Hi Jonas, we have our place on the asteroid mission. We need a small solar-powered rover that hops over the surface and takes pictures and temperatures as it goes. I want two a year: one flies, and its twin stays with the operations team, who need it early to rehearse on. Gravity there is about a ten-thousandth of ours, the ground is loose and dusty, and the rover may come to rest any way up. I'd like at least 2 m a hop, in any direction we pick. Dust mustn't reach the mechanism.

The carrier gives us a space 160 mm across and 130 mm high, and 700 g for the rover. Launch is 60 g in any direction, then vacuum and -50 to 80 °C. The electrics run at 5 V, with 2.6 W for the motors. The carrier holds us at each end by four jaws, 90° apart, each 22 mm wide and 4 mm thick, that reach 4 mm in over the rim. Its radio is at 868 MHz. On board go a stereo pair of cameras, one far camera, sun sensors and thermometers for the ground. We also need a bench stand that charges the twin, can't be used the wrong way round, and lets visitors see the underside. Rover and stand together should stay under 1 kg.

Try to keep parts and shop work under 40,000 euros a unit, testing aside. We have the institute's workshop with lathes, mills, printers, a sheet-metal corner and a laser, and the usual outside firms for castings, mouldings, extrusions, springs, circuit boards, plating and heat treatment.

The designer's answer:

**What a ten-thousandth of gravity asks**

The rover weighs about 0.6 kg × 0.001 m/s² = 0.6 mN there. Tipping it over its feet, 63 mm from the centre, takes only 0.04 mN m. Strength is set by launch: 60 g on 0.591 kg is 348 N, or 87 N on each of four jaws.

| Way to move | Result |
|---|---|
| Driven wheels | At a friction of 0.5 they push with 0.3 mN, so 6 cm/s takes two minutes, and any bump throws the rover off |
| Spring legs | They break through the shell, let in dust, and are needed on every side |
| Flywheel inside | The wheel spins up, the body turns the other way and kicks off; nothing moves outside |

I take the flywheel. Its motor, wheel and bearings form the torquer.

**Choosing a heading**

Two fixed torquers at right angles would need no turntable. But a heading between their axes needs two matched pulses, with both motors drawing current at once. One torquer on a turntable needs one timed pulse.

**A skin of cells**

A drum with sixteen flats has facets 23.3 mm wide, enough for a 20 mm cell and a wiring corner. Twelve sides of the same size would lose a quarter of the side cells. Two bands carry 64 cells, and each deck 18. The body is 119 mm over corners and 90 mm high.

Pairs of cells make 50 strings of about 5 V and 35 mA. With the sun square on one deck, nine strings give 0.315 A, about 1.5 W. That is below the motors' 2.6 W, so a store is needed. A lithium battery is weak at -50 °C; two 50 F capacitors in series hold ½ × 25 F × (5 V)² = 312 J.

Sixteen pins lean out at 45° and keep cells and antennas off flat ground. Four have insulating shafts with a thermistor behind a steel tip. Seen from above, these take every second place, so one is among the pins that the rover lies on, whichever side is down. With the same places on both decks, one of the eight ways to lie would leave all four off the ground. Each deck has a loop antenna of 55 mm radius: 2π × 55 = 346 mm, one wavelength at 868 MHz. It stands over 5 mm clear of the holder pads, so the 4 mm jaws pass under it.

**The torquer**

The brass wheel is 60 mm across, with 2 mm left to its bracket and 2.2 mm to the computer board. Its rim, 4 mm deep and 7 mm wide, gives most of its 3.8e-5 kg m². The circuit has about 3.6 ohm, so stall is 5 / 3.6 = 1.4 A, and at 6.7 mN m/A that is 9.4 mN m.

At 1,400 rpm the wheel holds 5.6e-3 N m s. The body has about 5.7e-3 kg m² about a pin's tip 88 mm away, so it turns at 1 rad/s. I count on 7 to 8.5 cm/s at full voltage. Held to 2.6 W, I estimate 5.4 to 6.5 cm/s.

At 60 g the 57 g wheel pulls with 34 N. On the motor's 2 mm shaft alone, 16 mm out, that makes about 690 MPa. An outboard bearing on the wheel's own journal therefore takes most of the launch load.

**The turntable**

Table and torquer weigh about 0.15 kg. At 60 g that is 90 N, 29 mm above the lower of two ball rows 13 mm apart: about 200 N on the upper bearing, against a static rating of 350 N.

A 256:1 gearmotor on the table walks its 15-tooth pinion round a fixed 75-tooth gear. Bringing table and torquer to 45°/s in 0.1 s takes under 1 mN m besides friction; the drive is rated at 50. A stop dog that swings between two pins allows a full turn with a hard stop.

Slip rings would allow endless turning, but a full turn is enough, and they add eight sliding contacts. Instead one eight-core loom runs down the hollow post into a flat spiral. Its track is 2.4 mm high for a 2 mm loom, so turns can't climb over each other.

**Pieces for two rovers a year**

Moulds and dies can't pay at this volume, so everything is made from stock or bought.

| Pieces | Material | Process and what it asks |
|---|---|---|
| Decks, 32 side panels | FR4, 0.8 mm | Etched and routed; play for ±0.2 mm |
| End and waist rings | Phenolic laminate | Milled; insulating, half aluminium's density |
| Camera frame, loom cassette | PPSU | Milled, with rounded inside corners |
| Turntable | Aluminium 7075-T6 | Turned, then milled; bearing bore straight through |
| Base plate, torquer bracket, outboard cheek, drive flange | Aluminium 7075-T6 | Milled |
| Frame posts, spacers | Aluminium 6061-T6 | Turned |
| Hollow post | Stainless 303 | Turned; bearing seat to h6, Ra 0.8 |
| Flywheel; table gear | Brass C360 | Turned; gear hobbed |
| Pins, probe tips | Stainless 420 | Turned, hardened, gold plated |
| Antenna posts; loops | Brass C360; phosphor bronze | Turned and slotted; bent wire |
| Wiring strips, pads, blankets | PET | Laser cut; strips hot bent |
| Stand disc, cradles, legs | Acrylic | Laser cut, milled, turned |

Cells, motors, bearings, capacitors, cameras, plugs, felt rings and screws are bought. To hold the cost, the electronics and the brushed motors are commercial types, to be screened for the cold.

**Eyes at the waist**

The bands stand 4 mm apart. A camera frame closes this gap, centres both waist rings and carries three cameras and the waist's sun sensors. A felt ring on each of its end faces presses outward on the waist ring, and closes the 0.2 mm of play between them to dust. The gap keeps the cells' area but trims the cameras' view up and down.

**Building and opening it**

1. A jig sets each band's two rings at their height, and the panels are bonded on with play, so no panel sets the height.
2. Post, gear, bearings, table, drive and loom go on the base plate, and this goes into the lower band.
3. Four frame posts take the power board. The torquer is screwed to the table, and camera frame, radio and computer follow on the posts.
4. The upper band closes the stack. The decks plug in last, each on four M1.6 screws.

With the torquer off, the table's gearmotor lifts out with its pinion while the table stays on its bearings. Screws are locked with epoxy, which must be broken for service.

**The stand**

Four clear cradles form a funnel over a mirror that shows the underside. A key enters a hole that only the lower deck has, so there is one charging position.

**Check against the brief**

| Target | Verdict |
|---|---|
| 160 × 130 mm | Met: 137 × 113 mm over the pins |
| 700 g; 1 kg with stand | Met by estimate: 591 g and 896 g; to be weighed |
| 2 m a hop | To be tested: 0.054² / 0.00098 = 3 m at 45° and 2.6 W |
| Any direction | Standing on either end, it can aim all round, with 180° of table each way, but the body turns back a little as the table turns, and aiming must allow for it. How far the hop strays from its heading as it tips over one or two of the eight pins is to be tested. To be tested lying on its side: it can then hop only along its own axis, so the control program first sets the wheel's axis upright and turns the body to the heading with a gentle spin. The pins resist with about 0.5 × 0.6 mN × 62 mm = 0.02 mN m, far below the motor's 9.4 mN m, but loose ground can add to that |
| 5 V, 2.6 W | Met at stall if the control program, with the table's motor off, holds the pulse width to 61 %: 0.61² × 5 V × 1.4 A = 2.6 W. At -50 °C, where 1.9 A flows, it must be 52 %, and less when reversing a spinning wheel. A full-voltage hop would draw 7 W from the store, 9.5 W in that cold, and must be barred |
| 60 g | Table bearings hold by calculation; the whole rover is to be shaken |
| -50 to 80 °C, vacuum | To be tested: the electronics are sold for -40 °C and the plugs for -25 °C. PET softens near 80 °C, so it has only light duties. Laminate rings and FR4 panels can expand differently, so their bonds need the same test |
| Dust | To be tested: felt rings close the 0.2 mm between camera frame and waist rings, which the frame's shrinking nearly doubles at -50 °C. They are cut 0.5 mm larger in radius than the waist rings' bore. The cold takes 0.16 mm of that and a band sitting off centre 0.2 mm, so 0.14 mm of press is left, less the felt's cutting tolerance, which is still to be set. The four lead slots, 1.6 mm wide, are filled with silicone round their leads. The sixteen 1.8 mm wire holes at the bands' corners must be filled too; their sealing isn't in the model yet. The shell is to be tested in dust, and for letting its air out through the felt at launch |
| Carrier's jaws | Met: 22 mm pads, over 5 mm free under the loop |
| 868 MHz | Loop length fits; matching is to be measured on each rover |
| Cameras, sun sensors, ground thermometers | Met: three, six and four, with a ground thermometer among the lowest pins in each of the eight ways the rover can lie on its side, and two on either end |
| Stand | Met: charges the store to about 4.3 V from an outside 5 V supply, one position, underside in view |
| Two a year | Suited to it, with no dedicated moulds or dies; shop hours and delivery times for two are still to be added up |
| 40,000 euros | Not costed; served by stock materials, commercial electronics and brushed motors. Quotes for the bought parts, the cells above all, and the shop's hours must be summed before release |

It can't hop on Earth: tipping there takes 5.8 N × 63 mm = 0.37 N m, about forty times the motor's stall torque. The twin can rehearse aiming with the turntable and taking pictures, but hops and turning on the side need a low-gravity test.

**To be done next**

The sealing of the sixteen wire holes must be added to the model. The waist seal holds up the flying rover's release until it passes in dust; the twin, needed early, needn't wait for this test. The flying rover also waits for the shaking, the heat and cold test in vacuum and the low-gravity test of hops and of turning on the side, as a failure in any of them could change a piece.

design.py (build123d, millimetres) builds the pieces and their assembly, and ends with product, the parts list, where each made piece names the folder of its shop programs. Its other words: bodies: what moves as one, the first standing still; joins: how the copies of a body hold; joints: a tree, each at 0 in the pose drawn; after: joints that move first; loose: taken away before the rest moves; stops: copies that meet at the end of a range; couples: gears, screws, belts and cables; followers: pushed along until they touch; cables: drawn only; order: each copy with the way it comes from, and how far; show: about six seconds of the product at work; beside: lies by the product; planet: wheels on a carrier; pushed: stays until it is moved on; yearly: how many are made in a year; spec: the ratings, loads, sizes and flows of such a product; turn: leaves its place by turning; drives: what moves each axis; tolerances: datums, sizes and fits that matter, by piece. Part 1 of 3:

FILE: design.py
"""The hopping asteroid rover, on its display stand."""
import math

from build123d import *


# ---- Shell. Heights count from the lower deck's outer face.
SIDES, HEIGHT, WAIST_GAP = 16, 90, 4
FACET = 360 / SIDES
RING_FLAT = 57.7  # axis to the back of a side panel
PANEL_W, PANEL_T, DECK_T = 22.6, 0.8, 0.8  # the seams of 0.35 between the panels are filled with silicone
PANEL_PLAY = 0.25  # to each lug and to the deck, for a routed outline of +-0.2
PANEL_FLAT = RING_FLAT + PANEL_T
BAND_H = (HEIGHT - WAIST_GAP) / 2 - DECK_T
PANEL_H = BAND_H - 2 * PANEL_PLAY
BAND_Z = (DECK_T + BAND_H / 2, HEIGHT - DECK_T - BAND_H / 2)
WAIST_Z = HEIGHT / 2
CELL, CELL_T, CELL_RISE, CELL_SHIFT = 20, 0.3, 10.3, 1
TAB_L, TAB_W, FOIL_T = 3.2, 1.8, 0.1  # soft copper tabbing ribbon
STRIP_LEG, STRIP_T, STRIP_L, STRIP_HOLE, STRIP_BEND = 2.5, 0.3, PANEL_H, 1.8, 2
BRIDGE_W, LONG_LEG, SHORT_LEG = TAB_W, 4.2, 3.2
HUMP_R, HUMP_ANGLE = 0.6, 45  # a bridge's relief loop
STRIP_AZ = [FACET * (2 * k + 1) for k in range(SIDES // 2)]  # strips and pins
FACET_AZ = [FACET * (k + 0.5) for k in range(SIDES)]
DECK_TURN = 225
GLUE, LUG_H = 0.05, 5  # bond line; height of the rings and of their lugs between the panels
PANEL_BOND = 0.15  # toughened epoxy, with glass beads of this size
SIDE_LUG_OUT, REBATE_W, RING_RELIEF, PANEL_RELIEF = 0.7, 1.4, 2, 1
JIG_HOLE, JIG_HOLE_DEPTH, JIG_HOLE_R = 1.2, 3, 57.2  # in the waist rings' faces, at the plain corners
PAD_W, PAD_IN, PAD_OUT, PAD_T = 22, 54.8, 59.3, 0.3

# ---- Cells and tabs on a deck: columns (x) and rows (y)
MID_X, ROW_Y, END_Y, SIDE_X, SIDE_Y, CORNER = 10.4, 22, 42.6, 37, 10.6, 31.4
SIGNS = [(1, 1), (-1, 1), (-1, -1), (1, -1)]
# x, y, turn; at turn 0 a cell's minus edge faces -Y
DECK_CELLS = [(s * MID_X, 0, 90) for s in (1, -1)] + [(i * x, j * y, -90 * i if x == SIDE_X else 90 - 90 * j)
                                                      for x, y in ((MID_X, ROW_Y), (MID_X, END_Y), (SIDE_X, SIDE_Y), (CORNER, CORNER)) for i, j in SIGNS]
BUS_Y, BUS_X, END_TAB_Y = 11, 26, 52.8
TAB_PATTERN = [(MID_X, (ROW_Y + END_Y) / 2, 0), (CORNER + 1, (SIDE_Y + CORNER) / 2, 0), (MID_X, BUS_Y + 0.7, 0), (BUS_X + 0.4, BUS_Y, 0), (MID_X, END_TAB_Y, 0)]
DECK_TABS = [(0, 0, 90)] + [(i * x, j * y, turn) for x, y, turn in TAB_PATTERN for i, j in SIGNS]
PLUS_WIRES = [[(-22, 0), (-49, 0), (-49, 21.5), (-42.3, 21.5), (-42.3, 34)], *[[(-MID_X, j * 54.2), (MID_X, j * 54.2)] for j in (1, -1)],
              *[[(i * 21.5, j * 42.4), (i * 28.6, j * 42.4)] for i, j in SIGNS]]
MINUS_WIRES = [[(-BUS_X, j * BUS_Y), (BUS_X, j * BUS_Y)] for j in (1, -1)]
SUN_X, SUN_SIZE = 23.7, (5, 9, 2)
FEED_AT, FEED_PITCH, EYELET_AT, EYELET_HOLE, DIODE_AT = (52, 0), 3.6, (-SUN_X, -4), 0.8, (-SUN_X, 6)
DECK_SCREW_R, DECK_SCREW_AZ = 52.4, [61 + 90 * k for k in range(4)]  # just inside the loop
KEY_R, KEY_AZ, KEY_HOLE, KEY_DEPTH = 51.2, 209.5, 4.2, 3  # the socket for the stand's key, in the lower deck alone

# ---- Pins and antennas
PIN_D, PIN_L, PIN_TIP_D, PIN_TIP_L, PIN_R, PIN_LEAN = 2, 22.6, 0.8, 1.2, 57, 45
PIN_SINK, PIN_HOLE, PIN_VENT = 7, 2.05, 1.2
PROBE_BORE, PROBE_CAP, PROBE_SPIGOT, BEAD_D, BEAD_L = 1.2, 3, 2, 1.1, 2.5
PROBE_AZ = ((STRIP_AZ[0], STRIP_AZ[6]), (STRIP_AZ[5], STRIP_AZ[7]))  # on the lower and the upper deck; seen from above, the four take every second place
PROBE_L = PIN_L - PROBE_CAP
NOTCH_W, NOTCH_R = 2.4, 55.8
LOOP_R, LOOP_D, LOOP_RISE, LOOP_GAP = 55, 2, 7, 4
TAPE_T, TAPE_LEG, TAPE_ARC = 0.15, 0.5, 26
MAST_AZ = [35 + 90 * k for k in range(4)]
MAST_D, MAST_H, MAST_SLOT = 3.6, 8.2, 2.1
MAST_PEG_D, MAST_PEG_L, MAST_HOLE, MAST_ROOM_D, MAST_ROOM_H = 1.6, 1.8, 1.7, 3.2, 2

# ---- Frame
RING_H, RING_IN, LUG_R, INSIDE_R, KEY_WALL = LUG_H, 50, 4.5, 3, 1.5
POST_R, POST_D, POST_HOLE, POST_TAP = 45.5, 4, 4.2, 7.8
POST_AZ = [45 + 90 * k for k in range(4)]
M2_CLEAR, M2_HEAD, M2_SINK, M16_CLEAR, M16_HEAD = 2.4, 5.5, 2.7, 1.8, 3.4
SPRING_BORE, SPRING_D, SPRING_H = 2.2, 5, 0.5  # DIN 6796 for M2, as fitted
WAIST_H, WAIST_IN, WAIST_LEAD_IN = LUG_H, 55.6, 0.5
FILM_T, BLANKET_SEAM, BLANKET_HOLE, BLANKET_SHORT, BLANKET_PLAY = 0.5, 0.5, 3, 3.5, 0.3
BLANKET_R, BLANKET_H = WAIST_IN - GLUE, BAND_H - RING_H - BLANKET_SHORT  # it ends short of the waist seal
SEAL_IN, SEAL_OUT, SEAL_T = 54.4, WAIST_IN - 0.05, 1  # felt, drawn as pressed in; its free outer radius is 56.1
BAND_LEAD_AZ = FACET_AZ[15]  # as seen from the band's own deck
SPACER_D, SHORT_SPACER, LONG_SPACER = 6, 12, 19.6
BASE_Z, BASE_T = DECK_T + RING_H, 2
BASE_TOP = BASE_Z + BASE_T
BOARD_T, COMPUTER_T, FRAME_H = 1.6, 2, 8
POWER_Z = BASE_TOP + SHORT_SPACER
FRAME_Z = POWER_Z + BOARD_T + LONG_SPACER
RADIO_Z = FRAME_Z + FRAME_H + LONG_SPACER
COMPUTER_Z = RADIO_Z + BOARD_T + SHORT_SPACER
POST_L = COMPUTER_Z + COMPUTER_T - BASE_TOP - 0.8  # short of the stack, so that the screws clamp it
FRAME_OUT, FRAME_IN, SEAT = WAIST_IN - 0.2, 53.5, 49  # at 80 C the frame has grown 0.14 toward the waist rings
CAMERAS = [(180, -11), (180, 11), (90, -11)]  # way of view and offset: the stereo pair, the far camera
CAMERA_SIZE, LENS_D, LENS_L, LENS_HOLE, CAMERA_SCREW, CAMERA_GRIP = (14, 14, 10), 4.8, 5, 5, 5, 2.5
CAP_D, CAP_H, CAP_R, CAP_AZ, CAP_PITCH, CAP_HOLE = 18, 40, 45, (0, 270), 7.5, 1.2
CAP_SEAT_D, CAP_WALL, CAP_REACH = 19.2, 2, 42  # a sleeved can is 18.5 at most
WAIST_SUN_AZ, GAP_SUN_AZ = (STRIP_AZ[7], STRIP_AZ[1], STRIP_AZ[3]), FACET_AZ[11]
SUN_SEAT_R, SUN_SEAT_H, SUN_SEAT_FILLET = 60.1, 3, 2.5  # the bands' strips slide in behind the sensors; the waist rings stay off the seats when the boards are thin
LEAD_SLOT, LEAD_SLOT_DEPTH, LEAD_SLOT_IN, LEAD_SLOT_AZ = 1.6, 4.6, 50, (*WAIST_SUN_AZ, 328)
GAP_SUN_SIZE = (8, 3, 2.8)

# ---- Boards
BOARD_IN, BOARD_OUT, LOBE_W, LOBE_R, LOBE_AZ, COMPUTER_HALF, COMPUTER_CORNER = 32, 50, 22, 53.5, 270, 39, 7
SOCKET_R, SOCKET_UP, SOCKET_DEEP, SOCKET_BODY, MOUTH = 41, 6.3, 2.9, 4.3, 40  # JST SH, 1 mm pitch
# name: ways, azimuth
POWER_SOCKETS = {"harness": (12, 26), "table": (2, 94), "encoder": (4, 108), "lower deck": (3, 180), "home": (4, 242), "upper deck": (2, 331)}
TORQUER_SOCKET_R, TORQUER_SOCKET_AZ, TORQUER_SOCKET_SIZE = 44, 62, (4.3, 4.2, 1.4)  # JST ACH, 1.2 mm pitch; its wires leave outward
# name: ways, side, offset along the side
COMPUTER_SOCKETS = {"harness": (12, 0, 17), "radio": (8, 0, 0), "capacitor": (2, 0, -9), "sun east": (4, 0, -17), "sun north": (2, 90, -21),
                    "far camera": (4, 90, -11), "camera case": (2, 90, -3), "sun west": (2, 180, -21), "left camera": (4, 180, -11), "right camera": (4, 180, 11),
                    "lower deck": (4, 270, -18), "upper deck": (4, 270, 18)}
RADIO_SOCKET, COAX_AZ = (8, 0, 0), (243, 297)
DECK_SOCKETS, DECK_MOUTH = {"core": (8, 45), "band": (6, 315)}, 41.5  # name: ways, azimuth; their mouths face the axis, their solder pads end 1 short of the end ring
DECK_PARTS_R, DIODE_AZ, DECK_COAX_AZ, CONTACT_AT, CONTACT_PITCH = 46.5, 155, 22, (-50, -7), 4
MATCH_AZ, MATCH_W = 14, 24  # the room of coax socket, balun and match
TABLE_BOARD_AZ, TABLE_BOARD_IN, TABLE_BOARD_OUT, TABLE_BOARD_W, TABLE_BOARD_SCREWS = 315, 14.5, 30.5, 22, [(17.5, 7.5), (17.5, -7.5)]
LOOM_X, LOOM_CORES, LOOM_PITCH, LOOM_HOLE, TABLE_SOCKETS = 24.7, 8, 1.27, 0.6, {"torquer motor": (4, -6.5), "gearmotor": (6, 6.5)}  # name: ways, y
BUS_PITCH, CELL_PAD, CELL_PAD_PITCH = 4, (8, 4), 10

# ---- Turntable
BASE_HUB, BASE_RING_IN, BASE_RING_OUT, BASE_FILLET = 17, 35, 39, 3.5
FLANGE_D, FLANGE_T, FLANGE_SINK, PILOT_D, PLAY = 29, 2, 0.6, 21, 0.05
BEARING_ID, BEARING_OD, BEARING_W, BEARING_LIP_D, BEARING_LIP = 10, 15, 4, 16.5, 0.8  # F6700ZZ
SHOULDER_D, SHOULDER_H, BEARING_SPAN, BEARING_PLAY = 11.2, 0.4, 17, 0.01  # the ball rows lie 13 apart
RING_SPACER_D, RING_SPACER_BORE, RING_SPACER_L = 12, 10.1, BEARING_SPAN - 2 * BEARING_W
NUT_D, NUT_PITCH, NUT_AF, NUT_H, THREAD_L, RELIEF_D, RELIEF_L, POST_BORE = 9, 0.5, 12, 3.5, 4.1, 8.2, 1.3, 6.5
FLANGE_TOP = BASE_Z + FLANGE_SINK
BEARING_Z = FLANGE_TOP + SHOULDER_H
TABLE_Z = 16
NUT_Z, NUT_DRAW = BEARING_Z + BEARING_SPAN, 0.3  # the seat ends short, so that the nut clamps the inner rings
MODULE, GEAR_TEETH, PINION_TEETH, SHIFT, BACKLASH = 0.4, 75, 15, 0.3, 0.05
CENTRES, DRIVE_AZ = MODULE * (GEAR_TEETH + PINION_TEETH) / 2, 215
GEAR_H, GEAR_BOSS_D, GEAR_BOSS_H, GEAR_SPIGOT, GEAR_BORE, GEAR_SCREW_R = 3, 28, 0.5, 1.2, 18.6, 12.3
GEAR_SCREW_AZ = [DRIVE_AZ + 120 * k for k in range(3)]
PINION_W, PINION_BORE, SHAFT_FLAT, PINION_Z = 4, 2.04, 0.75, BASE_TOP + GEAR_BOSS_H
TABLE_D, TABLE_T, HUB_D, COLLAR_D, COLLAR_H = 70, 3, 17.6, 19, 1.2
HUB_L, HUB_UP = TABLE_Z - BEARING_Z - BEARING_LIP, NUT_Z - BEARING_LIP - TABLE_Z  # below and above the table's top
WINDOW_D, WINDOW_R, WINDOW_AZ = 13, 24.5, (20, 160, 270, TABLE_BOARD_AZ)
GEARMOTOR_D, GEARMOTOR_L, GEARMOTOR_PILOT, GEARMOTOR_SCREW = 10, 43, 4, 3.75
MOUNT_D, MOUNT_T, MOUNT_SEAT, MOUNT_SPIGOT, EAR_R, EAR_W, EAR_FILLET, RECESS_D, RECESS_H = 14, 2, 13, 1.5, 9.5, 5, 2, 10.8, 2
GUIDE_D, GUIDE_H, GUIDE_SEAT, GUIDE_X, GUIDE_SLOT, LOOM_D, LOOM_H = 6, 20.5, 4, 12.7, 2.4, 2, 18
GUIDE_NECK, LOOM_BEND, LOOM_AZ = 5, 6.3, 82
ROOF_T, TRACK_H, COVER_T = FLANGE_T - FLANGE_SINK, 1.2 * LOOM_D, 0.5  # the roof is flush with the post's flange; no turn can climb over another
CASSETTE_H, UNDER_Z = ROOF_T + TRACK_H + COVER_T, BASE_Z - ROOF_T - TRACK_H / 2
CASSETTE_IN, CASSETTE_OUT, CASSETTE_BORE, COVER_R, COVER_PLAY = 33, 35, FLANGE_D + 0.2, 34, 0.1
CASSETTE_SCREW_R, CASSETTE_SCREW_AZ, CASSETTE_EAR_W, CASSETTE_EAR_T, CASSETTE_FILLET = 37, (78, 165, 302), 6, 2, 2
EXIT_AZ, EXIT_ANGLE, EXIT_L, EXIT_WALL, EXIT_ROUND = 112, 30, 10, 2, 0.5  # the angle counts from the tangent
DRUM_R, DRUM_T, DRUM_WRAP, STEM_D, STEM_AF, STEM_SLOT_Z = 14, 1.6, 120, 6, 4.8, 4.2
FORK_Z, FORK_T, FORK_W, FORK_NECK, FORK_TIP, FORK_BACK, FORK_PLAY = 28.4, 1.52, 8.4, 3.6, 2.2, 5, 0.2
SPIRAL_OUT, SPIRAL_LAPS = 29.5, 3
HOME_LEAD_AZ, HOME_GROOVE_W, HOME_GROOVE_DEPTH = 250, 1.6, 1.2
MAGNET_D, MAGNET_H, HOME_R, HOME_AZ, HOME_SIZE = 3, 1.5, 27, 225, (7, 6, 4)
DOWEL_D, DOWEL_HOLE, PEG_L, PEG_R, PEG_Z, STOP_PIN_L = 2.5, 2.48, 8, 32.5, BASE_TOP + 0.6, 6
DOG_R, DOG_AZ, DOG_L, DOG_W, DOG_EYE, DOG_BORE, DOG_T, DOG_SWING, DOG_PIN_R = 42.5, 270, 11, 2, 7, 3.5, 1.9, 24, 5.5
DOG_PIN_AZ = DOG_SWING + math.degrees(math.asin((DOG_W + DOWEL_D) / 2 / DOG_PIN_R))
DOG_PAD_R, DOG_PAD_AT = 7, 40.5
BUSH_D, BUSH_L, BUSH_HEAD_D, BUSH_HEAD_H, BUSH_BORE = DOG_BORE - 0.06, 2.2, 5.5, 0.8, 2.1

# ---- Torquer
AXIS_H, WALL_T, CHEEK_Y, FOOT_T, FOOT_W, FOOT_END, FOOT_CUT, CROWN_R = 34, 3, 22, 2, 30, 29.6, 6, 9
ARCH_D, ARCH_Z, PILOT_DEPTH = 17, 13, 9
TOE_H, CHANNEL_Z, CHEEK_W, CHEEK_FOOT = 3.6, 3, 16, 2.5
BRACKET_SCREWS, CHEEK_SCREWS = [(s * 12.4, y) for y in (4.5, 19.6) for s in (1, -1)], [(s * 4.8, 27.3) for s in (1, -1)]
MOTOR_D, MOTOR_L, MOTOR_PILOT, MOTOR_SCREW, SHAFT_D, SHAFT_END, SHAFT_FLAT_L = 16, 26, 6, 5, 2, 20, 4
OUTBOARD_ID, OUTBOARD_D, OUTBOARD_W, OUTBOARD_LIP_D, OUTBOARD_LIP = 5, 9, 3, 10.2, 0.6  # MF95ZZ
MOTOR_SEAT, OUTBOARD_SEAT = MOTOR_PILOT + 0.02, OUTBOARD_D + 0.02
WHEEL_D, RIM_DEPTH, RIM_W, WEB_T, WHEEL_Y, WHEEL_EDGE, BOSS_D = 60, 4, 7, 0.8, 16.5, 0.8, 6.4
BOSS_L, JOURNAL_L, JOURNAL_TAP = CHEEK_Y - OUTBOARD_LIP - WHEEL_Y, OUTBOARD_W - 0.15, 4.1
END_WASHER = (2.7, 6, 0.5)  # ISO 7089 for M2.5
SET_SCREW_L, SET_SCREW_BACK = 2.5, 2.2
AXIS_Z = TABLE_Z + AXIS_H

# ---- Stand
MIRROR_D, MIRROR_T, LEG_D, LEG_L, LEG_R, LEG_TAP, DISC_D, DISC_T, M3_CLEAR = 150, 2, 10, 40, 68, 7.5, 154, 8, 3.4
DISC_TOP = MIRROR_T + LEG_L + DISC_T
ROVER_Z = 65
CRADLE_W, CRADLE_IN, CRADLE_OUT, CRADLE_FOOT, LIP_OUT, LIP_H = 22, 53, 75, 6, 64, 4.5
NEST_SLOPE, THROAT, CORNER_RELIEF = 30, 57, 5  # the slope counts from upright
NEST_Z = ROVER_Z - DISC_TOP
NEST_LEAN, CORNER_R = math.tan(math.radians(NEST_SLOPE)), PANEL_FLAT / math.cos(math.radians(FACET / 2))
THROAT_Z = NEST_Z - (PANEL_FLAT - THROAT) / NEST_LEAN
KEY_D, KEY_TIP_D, KEY_TIP_L, KEY_IN, KEY_FOOT_D, KEY_FOOT_H, KEY_PEG_D, KEY_PEG_L = 3.6, 1, 3, 3.4, 6, 5, 4, 6
EDGE = 0.3  # lead-in chamfers
FLIP = Rot(180, 0, 0)


# ---------------------------------------------------------------- sketches that several pieces use
def polar(r, az):
    return r * math.cos(math.radians(az)), r * math.sin(math.radians(az))


def ring_of(r, azimuths):
    return [polar(r, az) for az in azimuths]


def half_section(points):
    """The section of a turned piece, from (radius, z)."""
    with BuildSketch(Plane.XZ) as section:
        with BuildLine():
            Polyline(*points, close=True)
        make_face()
    return section.sketch


def corners_on(sketch, radius):
    """The vertices that lie on a circle about the origin, without the circle's own seam."""
    return [v for v in sketch.vertices() if abs(math.hypot(v.X, v.Y) - radius) < 1e-3 and abs(v.Y) > 1e-3]


def folded_section(leg, thickness, radius):
    """Foil that lies over a corner of the prism: the first leg along -X, the corner at the origin."""
    a, back = math.radians(FACET), radius * math.tan(math.radians(FACET / 2))
    arc = lambda r, t: (-back + r * math.sin(t), -radius + r * math.cos(t))
    tip = (leg * math.cos(a), -leg * math.sin(a))
    with BuildSketch(Plane.XZ) as section:
        with BuildLine():
            Polyline(arc(radius + thickness, 0), (-leg, thickness), (-leg, 0), arc(radius, 0))
            ThreePointArc(*[arc(radius, t) for t in (0, a / 2, a)])
            Polyline(arc(radius, a), tip, (tip[0] + thickness * math.sin(a), tip[1] + thickness * math.cos(a)), arc(radius + thickness, a))
            ThreePointArc(*[arc(radius + thickness, t) for t in (a, a / 2, 0)])
        make_face()
    return section.sketch


def tip_radius(teeth, shift):
    return MODULE * (teeth / 2 + 1 + shift)


def gear_outline(teeth, shift):
    """Involute teeth of 20 degrees, the first on +X."""
    alpha, pitch = math.radians(20), MODULE * teeth / 2
    base, tip = pitch * math.cos(alpha), tip_radius(teeth, shift)
    root, involute = tip - 2.25 * MODULE, lambda t: math.tan(t) - t
    half = (MODULE * (math.pi / 2 + 2 * shift * math.tan(alpha)) - BACKLASH) / (2 * pitch) + involute(alpha)
    flank = [(r, math.degrees(half - involute(math.acos(min(base / r, 1))))) for r in (root + (tip - root) * k / 4 for k in range(5))]
    with BuildSketch() as outline:
        with BuildLine():
            for az in (360 * k / teeth for k in range(teeth)):
                Spline(*[polar(r, az - t) for r, t in flank])
                ThreePointArc(polar(tip, az - flank[-1][1]), polar(tip, az), polar(tip, az + flank[-1][1]))
                Spline(*[polar(r, az + t) for r, t in flank[::-1]])
                ThreePointArc(polar(root, az + flank[0][1]), polar(root, az + 180 / teeth), polar(root, az + 360 / teeth - flank[0][1]))
        make_face()
    return outline.sketch


# ---------------------------------------------------------------- shell
def deck_outline():
    with BuildSketch() as outline:
        RegularPolygon(PANEL_FLAT, SIDES, major_radius=False)
        with PolarLocations(NOTCH_R + 5, len(STRIP_AZ), STRIP_AZ[0]):
            SlotCenterToCenter(10, NOTCH_W, mode=Mode.SUBTRACT)
    return outline.sketch


DECK_SCREWS, KEY_AT = ring_of(DECK_SCREW_R, DECK_SCREW_AZ), polar(KEY_R, KEY_AZ)


def make_deck():
    with BuildPart() as deck:
        extrude(deck_outline(), DECK_T)
        with Locations(*ring_of(LOOP_R, MAST_AZ)):
            Hole(MAST_HOLE / 2)
        with Locations(*DECK_SCREWS):
            Hole(M16_CLEAR / 2)
        with Locations(EYELET_AT):
            Hole(EYELET_HOLE / 2)
    return deck.part


def make_lower_deck():
    """It alone has the charging pads and the hole for the stand's key, so the rover has one seat"""
    with BuildPart() as deck:
        add(make_deck())
        with Locations(KEY_AT):
            Hole(KEY_HOLE / 2)
    return deck.part


REBATE_X = PANEL_W / 2 - REBATE_W


def panel_outline():
    """Under the wiring strip, a rebate at each end takes a ring's lug, with play on both sides: no panel's size sets the band's height"""
    with BuildSketch() as outline:
        Rectangle(PANEL_W, PANEL_H)
        with Locations((PANEL_W / 2, 0)):
            Circle(STRIP_HOLE / 2, mode=Mode.SUBTRACT)  # half the way of the bridges' wires
            with GridLocations(0, PANEL_H, 1, 2):
                Rectangle(2 * REBATE_W, 2 * LUG_H, mode=Mode.SUBTRACT)
        with Locations((REBATE_X, 0)):
            with GridLocations(0, PANEL_H - 2 * LUG_H + PANEL_RELIEF, 1, 2):
                Circle(PANEL_RELIEF / 2, mode=Mode.SUBTRACT)
    return outline.sketch


def make_left_panel():
    with BuildPart() as panel:
        extrude(panel_outline(), PANEL_T)
    return panel.part


def make_right_panel():
    with BuildPart() as panel:
        extrude(mirror(panel_outline(), Plane.YZ, mode=Mode.PRIVATE), PANEL_T, dir=(0, 0, 1))
    return panel.part


def make_solar_cell():
    """Both contacts wrap round from the back to bare pads beside the cover glass: minus on the -Y edge, plus on the other three. Glass and pads are drawn flush"""
    with BuildPart() as cell:
        with BuildSketch():
            Rectangle(CELL, CELL)
        extrude(amount=CELL_T)
    return cell.part


def make_cell_tab():
    with BuildPart() as tab:
        with BuildSketch():
            Rectangle(TAB_L, TAB_W)
        extrude(amount=FOIL_T)
    return tab.part


HUMP_BENDS = (HUMP_ANGLE, -2 * HUMP_ANGLE - FACET, HUMP_ANGLE)
HUMP_TOP = 2 * Vector(polar(HUMP_R, HUMP_ANGLE - 90)) + Vector(polar(HUMP_R, 90 - FACET / 2)) + (0, HUMP_R + FOIL_T / 2)
HUMP_FOOT = HUMP_TOP.X - HUMP_TOP.Y * math.tan(math.radians(FACET / 2))  # from the corner


def make_bridge(leg):
    """It lies over a corner of the prism, which is its origin. The loop takes up the 0.1 mm by which heat and cold move the panels."""
    with BuildPart() as bridge:
        with BuildSketch(Plane.XZ):
            with BuildLine():
                run = Line((-leg, FOIL_T / 2), (-HUMP_FOOT, FOIL_T / 2))
                for angle in HUMP_BENDS:
                    run = JernArc(run @ 1, run % 1, HUMP_R, angle)
                PolarLine(run @ 1, leg - HUMP_FOOT, -FACET)
            trace(line_width=FOIL_T)
        extrude(amount=BRIDGE_W / 2, both=True)
    return bridge.part


def make_long_bridge():
    return make_bridge(LONG_LEG)


def make_short_bridge():
    return make_bridge(SHORT_LEG)


def make_wiring_strip():
    with BuildPart() as strip:
        extrude(folded_section(STRIP_LEG, STRIP_T, STRIP_BEND), STRIP_L / 2, both=True)
        with Locations(Rot(0, FACET / 2, 0)):
            Hole(STRIP_HOLE / 2)
    return strip.part


def pad_outline():
    shoulder = PAD_OUT - PAD_IN - PAD_W / 2 * math.tan(math.radians(FACET / 2))
    with BuildSketch() as outline:
        Polygon((0, -PAD_W / 2), (shoulder, -PAD_W / 2), (PAD_OUT - PAD_IN, 0), (shoulder, PAD_W / 2), (0, PAD_W / 2), align=None)
    return outline.sketch


def make_holder_pad():
    with BuildPart() as pad:
        extrude(pad_outline(), PAD_T)
    return pad.part


PIN_ROOT = [(PIN_D / 2 - 0.15, 0), (PIN_D / 2, 0.15)]
PIN_TIP = [(PIN_TIP_D / 2, PIN_L), (PIN_D / 2, PIN_L - PIN_TIP_L)]


def make_pin():
    with BuildPart() as pin:
        revolve(half_section([(0, 0), *PIN_ROOT, *PIN_TIP[::-1], (0, PIN_L)]), Axis.Z)
    return pin.part


def make_probe_pin():
    """An insulating tube, so that the thermistor behind its tip reads the ground and not the frame"""
    with BuildPart() as pin:
        with BuildSketch():
            Circle(PIN_D / 2)
            Circle(PROBE_BORE / 2, mode=Mode.SUBTRACT)
        extrude(amount=PROBE_L)
    return pin.part


PROBE_SPIGOT_R = (PROBE_BORE - GLUE) / 2
PROBE_ROOT = [(PROBE_SPIGOT_R - 0.15, PROBE_L - PROBE_SPIGOT), (PROBE_SPIGOT_R, PROBE_L - PROBE_SPIGOT + 0.15), (PROBE_SPIGOT_R, PROBE_L), (PIN_D / 2, PROBE_L)]
BEAD_Z = PROBE_L - PROBE_SPIGOT - BEAD_L


def make_probe_tip():
    with BuildPart() as tip:
        revolve(half_section([(0, PROBE_L - PROBE_SPIGOT), *PROBE_ROOT, *PIN_TIP[::-1], (0, PIN_L)]), Axis.Z)
    return tip.part


def make_antenna_loop():
    with BuildPart() as loop:
        with BuildSketch(Plane.XZ):
            with Locations((LOOP_R, 0)):
                Circle(LOOP_D / 2)
        revolve(axis=Axis.Z, revolution_arc=360 - LOOP_GAP)
    return loop.part


def make_feed_tape():
    """It is folded over both ends of the loop, and covers their solder joints."""
    r = LOOP_D / 2 + 0.02
    with BuildPart() as tape:
        with BuildSketch(Plane.XZ):
            with Locations((LOOP_R, -r)):
                SlotCenterToCenter(2 * r, 2 * (r + TAPE_T), rotation=90)
                SlotCenterToCenter(2 * r, 2 * r, rotation=90, mode=Mode.SUBTRACT)
            split(bisect_by=Plane.XZ.offset(TAPE_LEG), keep=Keep.BOTTOM)
        revolve(axis=Axis.Z, revolution_arc=TAPE_ARC)
    return tape.part


MAST_FOOT = [(MAST_PEG_D / 2 - EDGE, -MAST_PEG_L), (MAST_PEG_D / 2, EDGE - MAST_PEG_L), (MAST_PEG_D / 2, 0), (MAST_D / 2, 0)]


def make_antenna_post():
    """It is soldered into a plated hole of the deck, and the loop into its slot; so the antenna comes off with the deck."""
    with BuildPart() as post:
        revolve(half_section([(0, -MAST_PEG_L), *MAST_FOOT, (MAST_D / 2, MAST_H), (0, MAST_H)]), Axis.Z)
        with BuildSketch(Plane.XZ):
            with Locations((0, LOOP_RISE + MAST_D / 2)):
                SlotCenterToCenter(MAST_D, MAST_SLOT, rotation=90)
        extrude(amount=MAST_D, both=True, mode=Mode.SUBTRACT)
    return post.part


def pin_seat(az):
    """The floor of a pin's seat, with Z along the pin, as seen from the deck's outer face."""
    return Rot(0, 0, az) * Pos(PIN_R, 0, 0) * Rot(0, PIN_LEAN, 0) * Pos(0, 0, -PIN_SINK)


# ---------------------------------------------------------------- frame
RING_RELIEFS = [(Rot(0, 0, az) * Pos(RING_FLAT + SIDE_LUG_OUT / 2, (-1) ** k * (REBATE_X + PANEL_PLAY + GLUE - RING_RELIEF / 2))).position for k, az in enumerate(FACET_AZ)]


def ring_blank():
    """Sixteen flats, and a lug on the corner under each wiring strip."""
    flank = REBATE_X + PANEL_PLAY - 0.1
    with BuildSketch() as outline:
        RegularPolygon(RING_FLAT - PANEL_BOND, SIDES, major_radius=False)
        with PolarLocations(0, len(STRIP_AZ), STRIP_AZ[0]):
            side = [tuple((Rot(0, 0, -FACET / 2) * Pos(r, flank)).position)[:2] for r in (RING_FLAT - 1, RING_FLAT + SIDE_LUG_OUT)]
            Polygon(*side, *[(x, -y) for x, y in side[::-1]], align=None)
    return outline.sketch


def ring_outline():
    """Drilled reliefs size the lugs' flanks, and take the spare glue."""
    with BuildSketch() as outline:
        add(ring_blank())
        with Locations(*RING_RELIEFS):
            Circle(RING_RELIEF / 2, mode=Mode.SUBTRACT)
    return outline.sketch


def end_ring_opening():
    with BuildSketch() as opening:
        Circle(RING_IN)
        with PolarLocations(POST_R + 5, 4):
            SlotCenterToCenter(10, 2 * LUG_R, mode=Mode.SUBTRACT)
        with Locations(KEY_AT):
            Circle(KEY_HOLE / 2 + KEY_WALL, mode=Mode.SUBTRACT)
        fillet(corners_on(opening, RING_IN), INSIDE_R)
    return opening.sketch


RING_SCREWS = ring_of(POST_R, [az - DECK_TURN for az in POST_AZ])


def make_end_ring():
    with BuildPart() as ring:
        extrude(ring_outline(), -RING_H)
        extrude(end_ring_opening(), -RING_H, mode=Mode.SUBTRACT)
        with Locations(*RING_SCREWS):
            CounterBoreHole(M2_CLEAR / 2, M2_HEAD / 2, M2_SINK)
        with Locations(*DECK_SCREWS):
            Hole(0.8)  # M1.6
        with Locations(*ring_of(LOOP_R, MAST_AZ)):
            Hole(MAST_ROOM_D / 2, MAST_ROOM_H)  # room for the antenna posts' solder
        with Locations(KEY_AT):
            Hole(KEY_HOLE / 2, KEY_DEPTH)  # blind, against dust
        with Locations(*[Pos(0, 0, DECK_T) * pin_seat(az) for az in STRIP_AZ]):
            Hole(PIN_VENT / 2, 3)  # for air, and a probe's leads
            Cylinder(PIN_HOLE / 2, PIN_SINK + 1, align=(Align.CENTER, Align.CENTER, Align.MIN), mode=Mode.SUBTRACT)
    return ring.part


JIG_HOLES = ring_of(JIG_HOLE_R, [az - FACET for az in STRIP_AZ])


def make_waist_ring():
    """The bonding jig's pins hold it true to the end ring, at the band's height."""
    with BuildPart() as ring:
        extrude(ring_outline(), WAIST_H)
        Hole(WAIST_IN)
        chamfer(ring.edges().filter_by(GeomType.CIRCLE).group_by(Axis.Z)[-1].sort_by(SortBy.RADIUS)[-1], WAIST_LEAD_IN)
        with Locations(*[(x, y, WAIST_H) for x, y in JIG_HOLES]):
            Hole(JIG_HOLE / 2, JIG_HOLE_DEPTH)
    return ring.part


BLANKET_HOLE_Z, BLANKET_HOLE_AZ = BAND_Z[0] - BASE_Z, 180


def make_side_blanket():
    with BuildPart() as blanket:
        revolve(half_section([(BLANKET_R - FILM_T, 0), (BLANKET_R, 0), (BLANKET_R, BLANKET_H), (BLANKET_R - FILM_T, BLANKET_H)]), Axis.Z, 360 - BLANKET_SEAM)
        with Locations(Rot(0, 0, BLANKET_HOLE_AZ) * Location((BLANKET_R, 0, BLANKET_HOLE_Z), (0, 90, 0))):
            Hole(BLANKET_HOLE / 2, 1)
    return blanket.part


BLANKET_WINDOWS = [*[(az, DECK_MOUTH, ways + 4) for ways, az in DECK_SOCKETS.values()], (DIODE_AZ, DECK_PARTS_R - 2, 8), (MATCH_AZ, DECK_MOUTH, MATCH_W)]  # azimuth, from radius, width


def end_blanket_outline():
    """It fills the end ring, but for the deck's sockets, diodes and antenna match."""
    with BuildSketch() as outline:
        add(end_ring_opening())
        offset(amount=-BLANKET_PLAY)
        for az, r, width in BLANKET_WINDOWS:
            with PolarLocations(r - 0.5 + 5, 1, az):
                RectangleRounded(10, width, 1, mode=Mode.SUBTRACT)
    return outline.sketch


def make_end_blanket():
    with BuildPart() as blanket:
        extrude(end_blanket_outline(), FILM_T)
    return blanket.part


def make_frame_post():
    """Of the spacers' metal, so that heat and cold change the clamp of the stack by less than a fifth."""
    with BuildPart() as post:
        with BuildSketch():
            Circle(POST_D / 2)
        extrude(amount=POST_L)
        chamfer(post.edges().filter_by(GeomType.CIRCLE), EDGE)
        with Locations(Pos(0, 0, POST_L), FLIP):
            Hole(1, POST_TAP)  # M2
            Hole(0.8, POST_TAP + 1.5)
    return post.part


def make_spacer(length):
    with BuildPart() as spacer:
        with BuildSketch():
            Circle(SPACER_D / 2)
            Circle(POST_HOLE / 2, mode=Mode.SUBTRACT)
        extrude(amount=length)
    return spacer.part


def make_short_spacer():
    return make_spacer(SHORT_SPACER)


def make_long_spacer():
    return make_spacer(LONG_SPACER)


def camera_seat(way, offset):
    """The face that a camera is screwed to, with Z along its view, at the height of the waist."""
    return Rot(0, 0, way) * Plane((SEAT, offset, 0), x_dir=(0, 1, 0), z_dir=(1, 0, 0)).location


def camera_frame_opening():
    with BuildSketch() as opening:
        Circle(FRAME_IN)
        with PolarLocations(POST_R + 5, 4, POST_AZ[0]):
            SlotCenterToCenter(10, 2 * LUG_R, mode=Mode.SUBTRACT)
        with Locations(Rot(0, 0, CAMERAS[0][0]) * Pos(SEAT + 5, 0)):
            Rectangle(10, 2 * FRAME_IN, mode=Mode.SUBTRACT)
        with Locations(Rot(0, 0, CAMERAS[2][0]) * Pos(SEAT + 5, 0)):
            Rectangle(10, 2 * FRAME_IN, mode=Mode.SUBTRACT)
        with PolarLocations(CAP_REACH + 10, 2, CAP_AZ[1], 180):
            Rectangle(20, CAP_SEAT_D + 2 * CAP_WALL, mode=Mode.SUBTRACT)
        fillet(corners_on(opening, FRAME_IN), INSIDE_R)
        with Locations(*ring_of(CAP_R, CAP_AZ)):
            Circle(CAP_SEAT_D / 2)
    return opening.sketch


def camera_frame_outline():
    with BuildSketch() as outline:
        Circle(FRAME_OUT)
        with Locations(*[Rot(0, 0, az) * Pos(SUN_SEAT_R - 5, 0) for az in WAIST_SUN_AZ]):
            Rectangle(10, SUN_SIZE[0])
        fillet(corners_on(outline, FRAME_OUT), SUN_SEAT_FILLET)
    return outline.sketch


def make_camera_frame():
    """It closes the waist gap, centres both bands by their waist rings, and carries cameras, capacitors and the waist's sun sensors."""
    cone = [(0, -FRAME_H / 2), (CAP_SEAT_D / 2 + EDGE, -FRAME_H / 2), (CAP_SEAT_D / 2, EDGE - FRAME_H / 2), (0, EDGE - FRAME_H / 2)]
    with BuildPart() as frame:
        Cylinder(FRAME_OUT, FRAME_H)
        chamfer(frame.edges().filter_by(GeomType.CIRCLE), EDGE)
        extrude(camera_frame_outline(), SUN_SEAT_H / 2, both=True)
        extrude(camera_frame_opening(), FRAME_H, both=True, mode=Mode.SUBTRACT)
        lead_in = revolve(half_section(cone), Axis.Z, mode=Mode.PRIVATE)
        with Locations(*ring_of(CAP_R, CAP_AZ)):
            add(lead_in, mode=Mode.SUBTRACT)
        with Locations(*ring_of(POST_R, POST_AZ)):
            Hole(POST_HOLE / 2)
        for way, offset in CAMERAS:
            with Locations(camera_seat(way, offset) * Pos(0, 0, 10)):
                Hole(LENS_HOLE / 2, 11)
                with GridLocations(2 * CAMERA_SCREW, 0, 2, 1):
                    CounterBoreHole(M16_CLEAR / 2, M16_HEAD / 2, 10 - CAMERA_GRIP, 11)
        with BuildSketch(Plane.XY.offset(FRAME_H / 2)):  # open slots: the sensors' leads are laid in with their plugs on, and sealed with silicone
            with Locations(*[Rot(0, 0, az) * Pos(LEAD_SLOT_IN + 6, 0) for az in LEAD_SLOT_AZ]):
                Rectangle(12, LEAD_SLOT)
        extrude(amount=-LEAD_SLOT_DEPTH, mode=Mode.SUBTRACT)
    return frame.part


# ---------------------------------------------------------------- boards
CAP_LEADS = [(Rot(0, 0, az) * Pos(CAP_R, s * CAP_PITCH / 2)).position for az in CAP_AZ for s in (-1, 1)]


def power_outline():
    with BuildSketch() as outline:
        Circle(BOARD_OUT)
        Circle(BOARD_IN, mode=Mode.SUBTRACT)
    return outline.sketch


def radio_outline():
    with BuildSketch() as outline:
        Circle(BOARD_OUT)
        with PolarLocations(LOBE_R - 8, 1, LOBE_AZ):
            RectangleRounded(16, LOBE_W, 1.5)
        fillet(corners_on(outline, BOARD_OUT), 1.5)
        Circle(BOARD_IN, mode=Mode.SUBTRACT)
    return outline.sketch


def computer_outline():
    with BuildSketch() as outline:
        RectangleRounded(2 * COMPUTER_HALF, 2 * COMPUTER_HALF, COMPUTER_CORNER)
    return outline.sketch


def make_power_board():
    with BuildPart() as board:
        extrude(power_outline(), BOARD_T)
        with Locations(*ring_of(POST_R, POST_AZ)):
            Hole(POST_HOLE / 2)
        with Locations(*CAP_LEADS):
            Hole(CAP_HOLE / 2)
    return board.part


def make_radio_board():
    with BuildPart() as board:
        extrude(radio_outline(), BOARD_T)
        with Locations(*ring_of(POST_R, POST_AZ)):
            Hole(POST_HOLE / 2)
    return board.part


def make_computer_board():
    with BuildPart() as board:
        extrude(computer_outline(), COMPUTER_T)
        with Locations(*ring_of(POST_R, POST_AZ)):
            Hole(POST_HOLE / 2)
    return board.part


LOOM_HOLES = [(LOOM_X + (k - (LOOM_CORES - 1) / 2) * LOOM_PITCH, 0) for k in range(LOOM_CORES)]


def table_board_outline():
    with BuildSketch() as outline:
        with Locations(((TABLE_BOARD_IN + TABLE_BOARD_OUT) / 2, 0)):
            RectangleRounded(TABLE_BOARD_OUT - TABLE_BOARD_IN, TABLE_BOARD_W, 1.5)
        with Locations((GUIDE_X, 0)):
            Circle(GUIDE_D / 2 + 0.5, mode=Mode.SUBTRACT)
    return outline.sketch


def make_table_board():
    """Both motors plug into it on the table; the loom is its pigtail."""
    with BuildPart() as board:
        extrude(table_board_outline(), BOARD_T)
        with Locations(*TABLE_BOARD_SCREWS):
            Hole(M2_CLEAR / 2)
        with Locations(*LOOM_HOLES):
            Hole(LOOM_HOLE / 2)
    return board.part


# ---------------------------------------------------------------- turntable
DOG_AT = Rot(0, 0, DOG_AZ) * Pos(DOG_R, 0) * Rot(0, 0, 180)  # +X along the dog's nose
STOP_PINS = [(DOG_AT * Pos(*polar(DOG_PIN_R, s * DOG_PIN_AZ))).position for s in (1, -1)]


def base_outline():
    with BuildSketch() as outline:
        Circle(BASE_RING_OUT)
        with PolarLocations(POST_R / 2, 4, POST_AZ[0]):
            SlotCenterToCenter(POST_R, 2 * LUG_R)
        with Locations(polar(DOG_PAD_AT, DOG_AZ)):
            Circle(DOG_PAD_R)
        fillet(corners_on(outline, BASE_RING_OUT), BASE_FILLET)
    return outline.sketch


def base_windows():
    with BuildSketch() as windows:
        Circle(BASE_RING_IN)
        Circle(BASE_HUB, mode=Mode.SUBTRACT)
        with PolarLocations(0, 2, POST_AZ[0], 180):
            Rectangle(2 * POST_R, 2 * LUG_R, mode=Mode.SUBTRACT)
        fillet(corners_on(windows, BASE_RING_IN) + corners_on(windows, BASE_HUB), BASE_FILLET)
    return windows.sketch


def make_base_plate():
    with BuildPart() as plate:
        extrude(base_outline(), BASE_T)
        extrude(base_windows(), BASE_T, mode=Mode.SUBTRACT)
        with Locations(FLIP):
            CounterBoreHole(PILOT_D / 2, FLANGE_D / 2, FLANGE_SINK)
        with Locations(*ring_of(GEAR_SCREW_R, GEAR_SCREW_AZ)):
            Hole(M16_CLEAR / 2)
        with Locations(*ring_of(POST_R, POST_AZ)):
            Hole(M2_CLEAR / 2)
        with Locations(*STOP_PINS):
            Hole(DOWEL_HOLE / 2)
        with Locations(DOG_AT):
            Hole(1)  # M2
        with Locations(*ring_of(CASSETTE_SCREW_R, CASSETTE_SCREW_AZ)):
            Hole(0.8)  # M1.6
        with BuildSketch():  # it keeps the home sensor's lead on the cassette's roof, under the stop peg
            with PolarLocations((BASE_RING_IN + BASE_RING_OUT) / 2, 1, HOME_LEAD_AZ):
                Rectangle(BASE_RING_OUT - BASE_RING_IN + 2, HOME_GROOVE_W)
        extrude(amount=HOME_GROOVE_DEPTH, mode=Mode.SUBTRACT)
    return plate.part


SEAT_END, SEAT_R = NUT_Z - NUT_DRAW - FLANGE_TOP, (BEARING_ID - BEARING_PLAY) / 2
POST_END, FLANGE_R = SEAT_END + THREAD_L, (FLANGE_D - PLAY) / 2
POST_OUTSIDE = [(NUT_D / 2 - EDGE, POST_END), (NUT_D / 2, POST_END - EDGE), (NUT_D / 2, SEAT_END + RELIEF_L), (RELIEF_D / 2, SEAT_END + RELIEF_L), (RELIEF_D / 2, SEAT_END),
                (SEAT_R - EDGE, SEAT_END), (SEAT_R, SEAT_END - EDGE), (SEAT_R, SHOULDER_H), (SHOULDER_D / 2, SHOULDER_H), (SHOULDER_D / 2, 0),
                (FLANGE_R - EDGE, 0), (FLANGE_R, -EDGE), (FLANGE_R, -FLANGE_T)]
POST_MOUTH = 2  # the loom bends clear of this chamfer


def make_hollow_post():
    bore = [(POST_BORE / 2 + POST_MOUTH, -FLANGE_T), (POST_BORE / 2, POST_MOUTH - FLANGE_T), (POST_BORE / 2, POST_END - EDGE), (POST_BORE / 2 + EDGE, POST_END)]
    with BuildPart() as post:
        revolve(half_section(POST_OUTSIDE + bore), Axis.Z)
        with Locations(*ring_of(GEAR_SCREW_R, GEAR_SCREW_AZ)):
            Hole(0.8)  # M1.6
    return post.part


def make_bearing_spacer():
    """It lies between the inner rings, lapped to the hub for a light preload; being of the hub's metal, it keeps that when hot or cold."""
    with BuildPart() as spacer:
        with BuildSketch():
            Circle(RING_SPACER_D / 2)
            Circle(RING_SPACER_BORE / 2, mode=Mode.SUBTRACT)
        extrude(amount=RING_SPACER_L)
    return spacer.part


SPIGOT_R = (PILOT_D - PLAY) / 2
GEAR_UNDERSIDE = [(SPIGOT_R - EDGE, -GEAR_SPIGOT), (SPIGOT_R, EDGE - GEAR_SPIGOT), (SPIGOT_R, 0), (GEAR_BOSS_D / 2, 0), (GEAR_BOSS_D / 2, GEAR_BOSS_H)]
GEAR_HOLES = ring_of(GEAR_SCREW_R, [az - DRIVE_AZ for az in GEAR_SCREW_AZ])


def make_table_gear():
    with BuildPart() as gear:
        extrude(gear_outline(GEAR_TEETH, -SHIFT).moved(Pos(0, 0, GEAR_BOSS_H)), GEAR_H - GEAR_BOSS_H)
        revolve(half_section([(0, -GEAR_SPIGOT), *GEAR_UNDERSIDE, (0, GEAR_BOSS_H)]), Axis.Z)
        Hole(GEAR_BORE / 2)
        with Locations(*GEAR_HOLES):
            Hole(M16_CLEAR / 2)
    return gear.part


def d_section(d, flat):
    with BuildSketch() as section:
        Circle(d / 2)
        with Locations((flat + d / 2, 0)):
            Rectangle(d, d, mode=Mode.SUBTRACT)
    return section.sketch


PINION_FLAT = SHAFT_FLAT + (PINION_BORE - SHAFT_D) / 2


def make_pinion():
    """Bonded on the flat of the gearmotor's shaft."""
    with BuildPart() as pinion:
        extrude(gear_outline(PINION_TEETH, SHIFT), PINION_W)
        extrude(d_section(PINION_BORE, PINION_FLAT), PINION_W, mode=Mode.SUBTRACT)
    return pinion.part


DRIVE_AT = Rot(0, 0, DRIVE_AZ) * Pos(CENTRES, 0)
GEARMOTOR_SCREWS, EARS = ([(0, s * y) for s in (1, -1)] for y in (GEARMOTOR_SCREW, EAR_R))
MOUNT_SCREWS = [(DRIVE_AT * Pos(*ear)).position for ear in EARS]
TABLE_BOARD_AT = Rot(0, 0, TABLE_BOARD_AZ)
TABLE_TAPS = [*BRACKET_SCREWS, *MOUNT_SCREWS, *[(TABLE_BOARD_AT * Pos(*at)).position for at in TABLE_BOARD_SCREWS]]
COLLAR_R, HUB_BORE_R = (COLLAR_D - PLAY) / 2, (BEARING_OD + BEARING_PLAY) / 2  # the hub shrinks 0.014 on the rings at -50 C
TABLE_TOP = [(HUB_D / 2 - EDGE, HUB_UP), (HUB_D / 2, HUB_UP - EDGE), (HUB_D / 2, COLLAR_H), (COLLAR_R - EDGE, COLLAR_H), (COLLAR_R, COLLAR_H - EDGE), (COLLAR_R, 0),
             (TABLE_D / 2 - EDGE, 0), (TABLE_D / 2, -EDGE)]
TABLE_UNDERSIDE = [(HUB_D / 2, -HUB_L), (HUB_D / 2, -TABLE_T), (TABLE_D / 2 - EDGE, -TABLE_T), (TABLE_D / 2, EDGE - TABLE_T)]
TABLE_BORE = [(HUB_BORE_R + 0.2, HUB_UP), (HUB_BORE_R, HUB_UP - 0.2), (HUB_BORE_R, 0.2 - HUB_L), (HUB_BORE_R + 0.2, -HUB_L)]

def make_turntable():
    with BuildPart() as table:
        revolve(half_section(TABLE_TOP + TABLE_UNDERSIDE[::-1] + TABLE_BORE[::-1]), Axis.Z)
        with Locations(*ring_of(WINDOW_R, WINDOW_AZ)):
            Hole(WINDOW_D / 2)
        with Locations(DRIVE_AT):
            Hole(MOUNT_SEAT / 2)
        with Locations(polar(GUIDE_X, TABLE_BOARD_AZ)):
            Hole(GUIDE_SEAT / 2)
        with Locations(*TABLE_TAPS):
            Hole(1)  # M2
        with Locations(polar(PEG_R, DOG_AZ - 180)):
            Hole(DOWEL_HOLE / 2)
        with Locations(Location((*polar(HOME_R, HOME_AZ), -TABLE_T), (180, 0, 0))):
            Hole(MAGNET_D / 2 + PLAY, MAGNET_H)
    return table.part


def mount_outline():
    with BuildSketch() as outline:
        Circle(MOUNT_D / 2)
        SlotCenterToCenter(2 * EAR_R, EAR_W, rotation=90)
        fillet(corners_on(outline, MOUNT_D / 2), EAR_FILLET)
    return outline.sketch


def make_drive_flange():
    """With it, gearmotor and pinion come out upward while the table stays on its bearings."""
    with BuildPart() as flange:
        extrude(mount_outline(), MOUNT_T)
        with BuildSketch():
            Circle((MOUNT_SEAT - PLAY) / 2)
        extrude(amount=-MOUNT_SPIGOT)
        chamfer(flange.edges().sort_by(Axis.Z)[0], EDGE)
        with Locations(Pos(0, 0, -MOUNT_SPIGOT) * FLIP):
            CounterBoreHole(GEARMOTOR_PILOT / 2, RECESS_D / 2, RECESS_H)
        with Locations(*GEARMOTOR_SCREWS):
            Hole(M16_CLEAR / 2)
        with Locations(*EARS):
            Hole(M2_CLEAR / 2)
    return flange.part


GUIDE_R = (GUIDE_SEAT - PLAY) / 2
GUIDE_OUTSIDE = [(GUIDE_R - EDGE, -TABLE_T), (GUIDE_R, EDGE - TABLE_T), (GUIDE_R, 0), (GUIDE_D / 2, 0)]
GUIDE_TOP = [(GUIDE_NECK / 2 - EDGE, GUIDE_H), (GUIDE_NECK / 2, GUIDE_H - EDGE), (GUIDE_NECK / 2, FORK_Z - TABLE_Z), (GUIDE_D / 2, FORK_Z - TABLE_Z)]


def make_lead_post():
    """The loom is laid into its slot and staked, so that the table's turning never pulls on solder joints. Its shoulder carries the arbor's fork."""
    with BuildPart() as post:
        revolve(half_section([(0, -TABLE_T), *GUIDE_OUTSIDE, *GUIDE_TOP[::-1], (0, GUIDE_H)]), Axis.Z)
        with BuildSketch(Plane.XY.offset(LOOM_H - LOOM_D / 2)):
            Rectangle(2 * GUIDE_D, GUIDE_SLOT)
        extrude(amount=GUIDE_H, mode=Mode.SUBTRACT)
    return post.part


# The cassette hangs upside down, with +Z away from the base plate.
EXIT_AT = Rot(0, 0, -EXIT_AZ) * Pos(CASSETTE_IN - LOOM_D / 2, 0) * Rot(0, 0, 90 - EXIT_ANGLE)  # +X along the loom as it leaves
CASSETTE_SCREWS = ring_of(CASSETTE_SCREW_R, [-az for az in CASSETTE_SCREW_AZ])


def cassette_outline(ears):
    """The wall, with a lug for the loom's way out."""
    with BuildSketch() as outline:
        Circle(CASSETTE_OUT)
        with Locations(EXIT_AT * Pos(0, -LOOM_D / 2 - EXIT_WALL)):
            Rectangle(EXIT_L, EXIT_L, align=Align.MIN)
        if ears:
            with Locations(*[Rot(0, 0, -az) * Pos(CASSETTE_SCREW_R / 2, 0) for az in CASSETTE_SCREW_AZ]):
                SlotCenterToCenter(CASSETTE_SCREW_R, CASSETTE_EAR_W)
        fillet(corners_on(outline, CASSETTE_OUT), CASSETTE_FILLET)
    return outline.sketch


def cassette_track():
    """The spiral's room, and the slot that grips the loom where it leaves; there it is staked."""
    with BuildSketch() as track:
        Circle(CASSETTE_IN)
        with Locations(EXIT_AT * Pos(EXIT_L / 2, 0)):
            SlotCenterToCenter(EXIT_L + LOOM_D, LOOM_D)
        outer, inner = ShapeList(corners_on(track, CASSETTE_IN)).sort_by_distance(EXIT_AT.position)
        fillet(inner, EXIT_ROUND)
        fillet(track.vertices().sort_by_distance(outer)[0], LOOM_BEND)
    return track.sketch


def make_loom_cassette():
    """It is centred on the hollow post's flange, and shuts the spiral off from the base plate's windows and from every other lead."""
    with BuildPart() as cassette:
        extrude(cassette_outline(ears=True), CASSETTE_EAR_T)
        extrude(cassette_outline(ears=False), CASSETTE_H)
        extrude(cassette_track().moved(Pos(0, 0, ROOF_T)), CASSETTE_H, mode=Mode.SUBTRACT)
        with Locations((0, 0, CASSETTE_H)):
            CounterBoreHole(CASSETTE_BORE / 2, COVER_R + COVER_PLAY, COVER_T)
        with Locations(*CASSETTE_SCREWS):
            Hole(M16_CLEAR / 2)
    return cassette.part


def make_cassette_cover():
    with BuildPart() as cover:
        with BuildSketch():
            Circle(COVER_R)
        extrude(amount=COVER_T)
    return cover.part


STEM_SHOULDER = FORK_Z - UNDER_Z
STEM_END = STEM_SHOULDER + FORK_T + EDGE
ARBOR_OUTSIDE = [(STEM_D / 2 - EDGE, STEM_END), (STEM_D / 2, STEM_END - EDGE), (STEM_D / 2, DRUM_T / 2), (DRUM_R, DRUM_T / 2), (DRUM_R, -DRUM_T / 2)]


def drum_groove():
    """The loom's way from the axis onto the drum's rim."""
    with BuildLine() as groove:
        run = Line((0, 0), (LOOM_BEND, 0))
        run = JernArc(run @ 1, run % 1, LOOM_BEND, -DRUM_WRAP)
        PolarLine(run @ 1, LOOM_D, -DRUM_WRAP)
    return groove.wire()


def make_loom_arbor():
    """It turns with the table and winds the spiral. The loom is laid into the slot of its stem and staked in the groove of its drum, so it isn't twisted."""
    with BuildPart() as arbor:
        revolve(half_section([(0, STEM_END), *ARBOR_OUTSIDE, (0, -DRUM_T / 2)]), Axis.Z)
        with BuildSketch(Plane.XY.offset(STEM_SLOT_Z)):
            trace(drum_groove(), GUIDE_SLOT)
            Circle(GUIDE_SLOT / 2)
        extrude(amount=-STEM_SLOT_Z - DRUM_T, mode=Mode.SUBTRACT)
        with BuildSketch(Plane.YZ.offset(-GUIDE_SLOT / 2)):
            SlotCenterPoint((0, STEM_END), (0, STEM_SLOT_Z), GUIDE_SLOT)
        extrude(amount=STEM_D, mode=Mode.SUBTRACT)
        with BuildSketch(Plane.XY.offset(STEM_SHOULDER)):
            with GridLocations(0, STEM_AF + STEM_D, 1, 2):
                Rectangle(STEM_D, STEM_D)
        extrude(amount=STEM_END, mode=Mode.SUBTRACT)
    return arbor.part


def fork_outline():
    with BuildSketch() as outline:
        with Locations(((FORK_BACK - FORK_TIP) / 2, 0)):
            RectangleRounded(FORK_BACK + FORK_TIP, FORK_W, 0.8)
        with Locations((GUIDE_X / 2, 0)):
            Rectangle(GUIDE_X, FORK_NECK)
        with Locations((GUIDE_X, 0)):
            Circle(FORK_W / 2)
            Circle((GUIDE_NECK + FORK_PLAY) / 2, mode=Mode.SUBTRACT)
        Rectangle(STEM_D + FORK_PLAY, STEM_AF + FORK_PLAY, mode=Mode.SUBTRACT)
    return outline.sketch


def make_arbor_fork():
    """It reaches from the lead post over the lock nut, and turns the arbor by its two flats."""
    with BuildPart() as fork:
        extrude(fork_outline(), FORK_T)
    return fork.part


def dog_outline():
    with BuildSketch() as outline:
        Circle(DOG_EYE / 2)
        with Locations((DOG_L / 2, 0)):
            SlotCenterToCenter(DOG_L, DOG_W)
    return outline.sketch


def make_stop_dog():
    """It swings aside between two pins, so that the table has a full turn and still a hard stop."""
    with BuildPart() as dog:
        extrude(dog_outline(), DOG_T)
        Hole(DOG_BORE / 2)
    return dog.part


BUSH_OUTSIDE = [(BUSH_D / 2 - 0.2, 0), (BUSH_D / 2, 0.2), (BUSH_D / 2, BUSH_L), (BUSH_HEAD_D / 2, BUSH_L), (BUSH_HEAD_D / 2, BUSH_L + BUSH_HEAD_H)]


def make_dog_bush():
    with BuildPart() as bush:
        revolve(half_section([(BUSH_BORE / 2, 0), *BUSH_OUTSIDE, (BUSH_BORE / 2, BUSH_L + BUSH_HEAD_H)]), Axis.Z)
    return bush.part


# ---------------------------------------------------------------- torquer
def wall_outline():
    """The wall that carries the motor, seen along the wheel's axis."""
    with BuildSketch() as outline:
        with BuildLine():
            crown = CenterArc((0, AXIS_H), CROWN_R, 0, 180)
            Polyline(crown @ 1, (-FOOT_W / 2, FOOT_T), (-FOOT_W / 2, 0), (FOOT_W / 2, 0), (FOOT_W / 2, FOOT_T), crown @ 0)
        make_face()
    return outline.sketch


def foot_outline():
    with BuildSketch() as outline:
        with Locations((0, (FOOT_END - WALL_T) / 2)):
            Rectangle(FOOT_W, FOOT_END + WALL_T)
        chamfer(outline.vertices().group_by(Axis.Y)[-1], FOOT_CUT)
    return outline.sketch
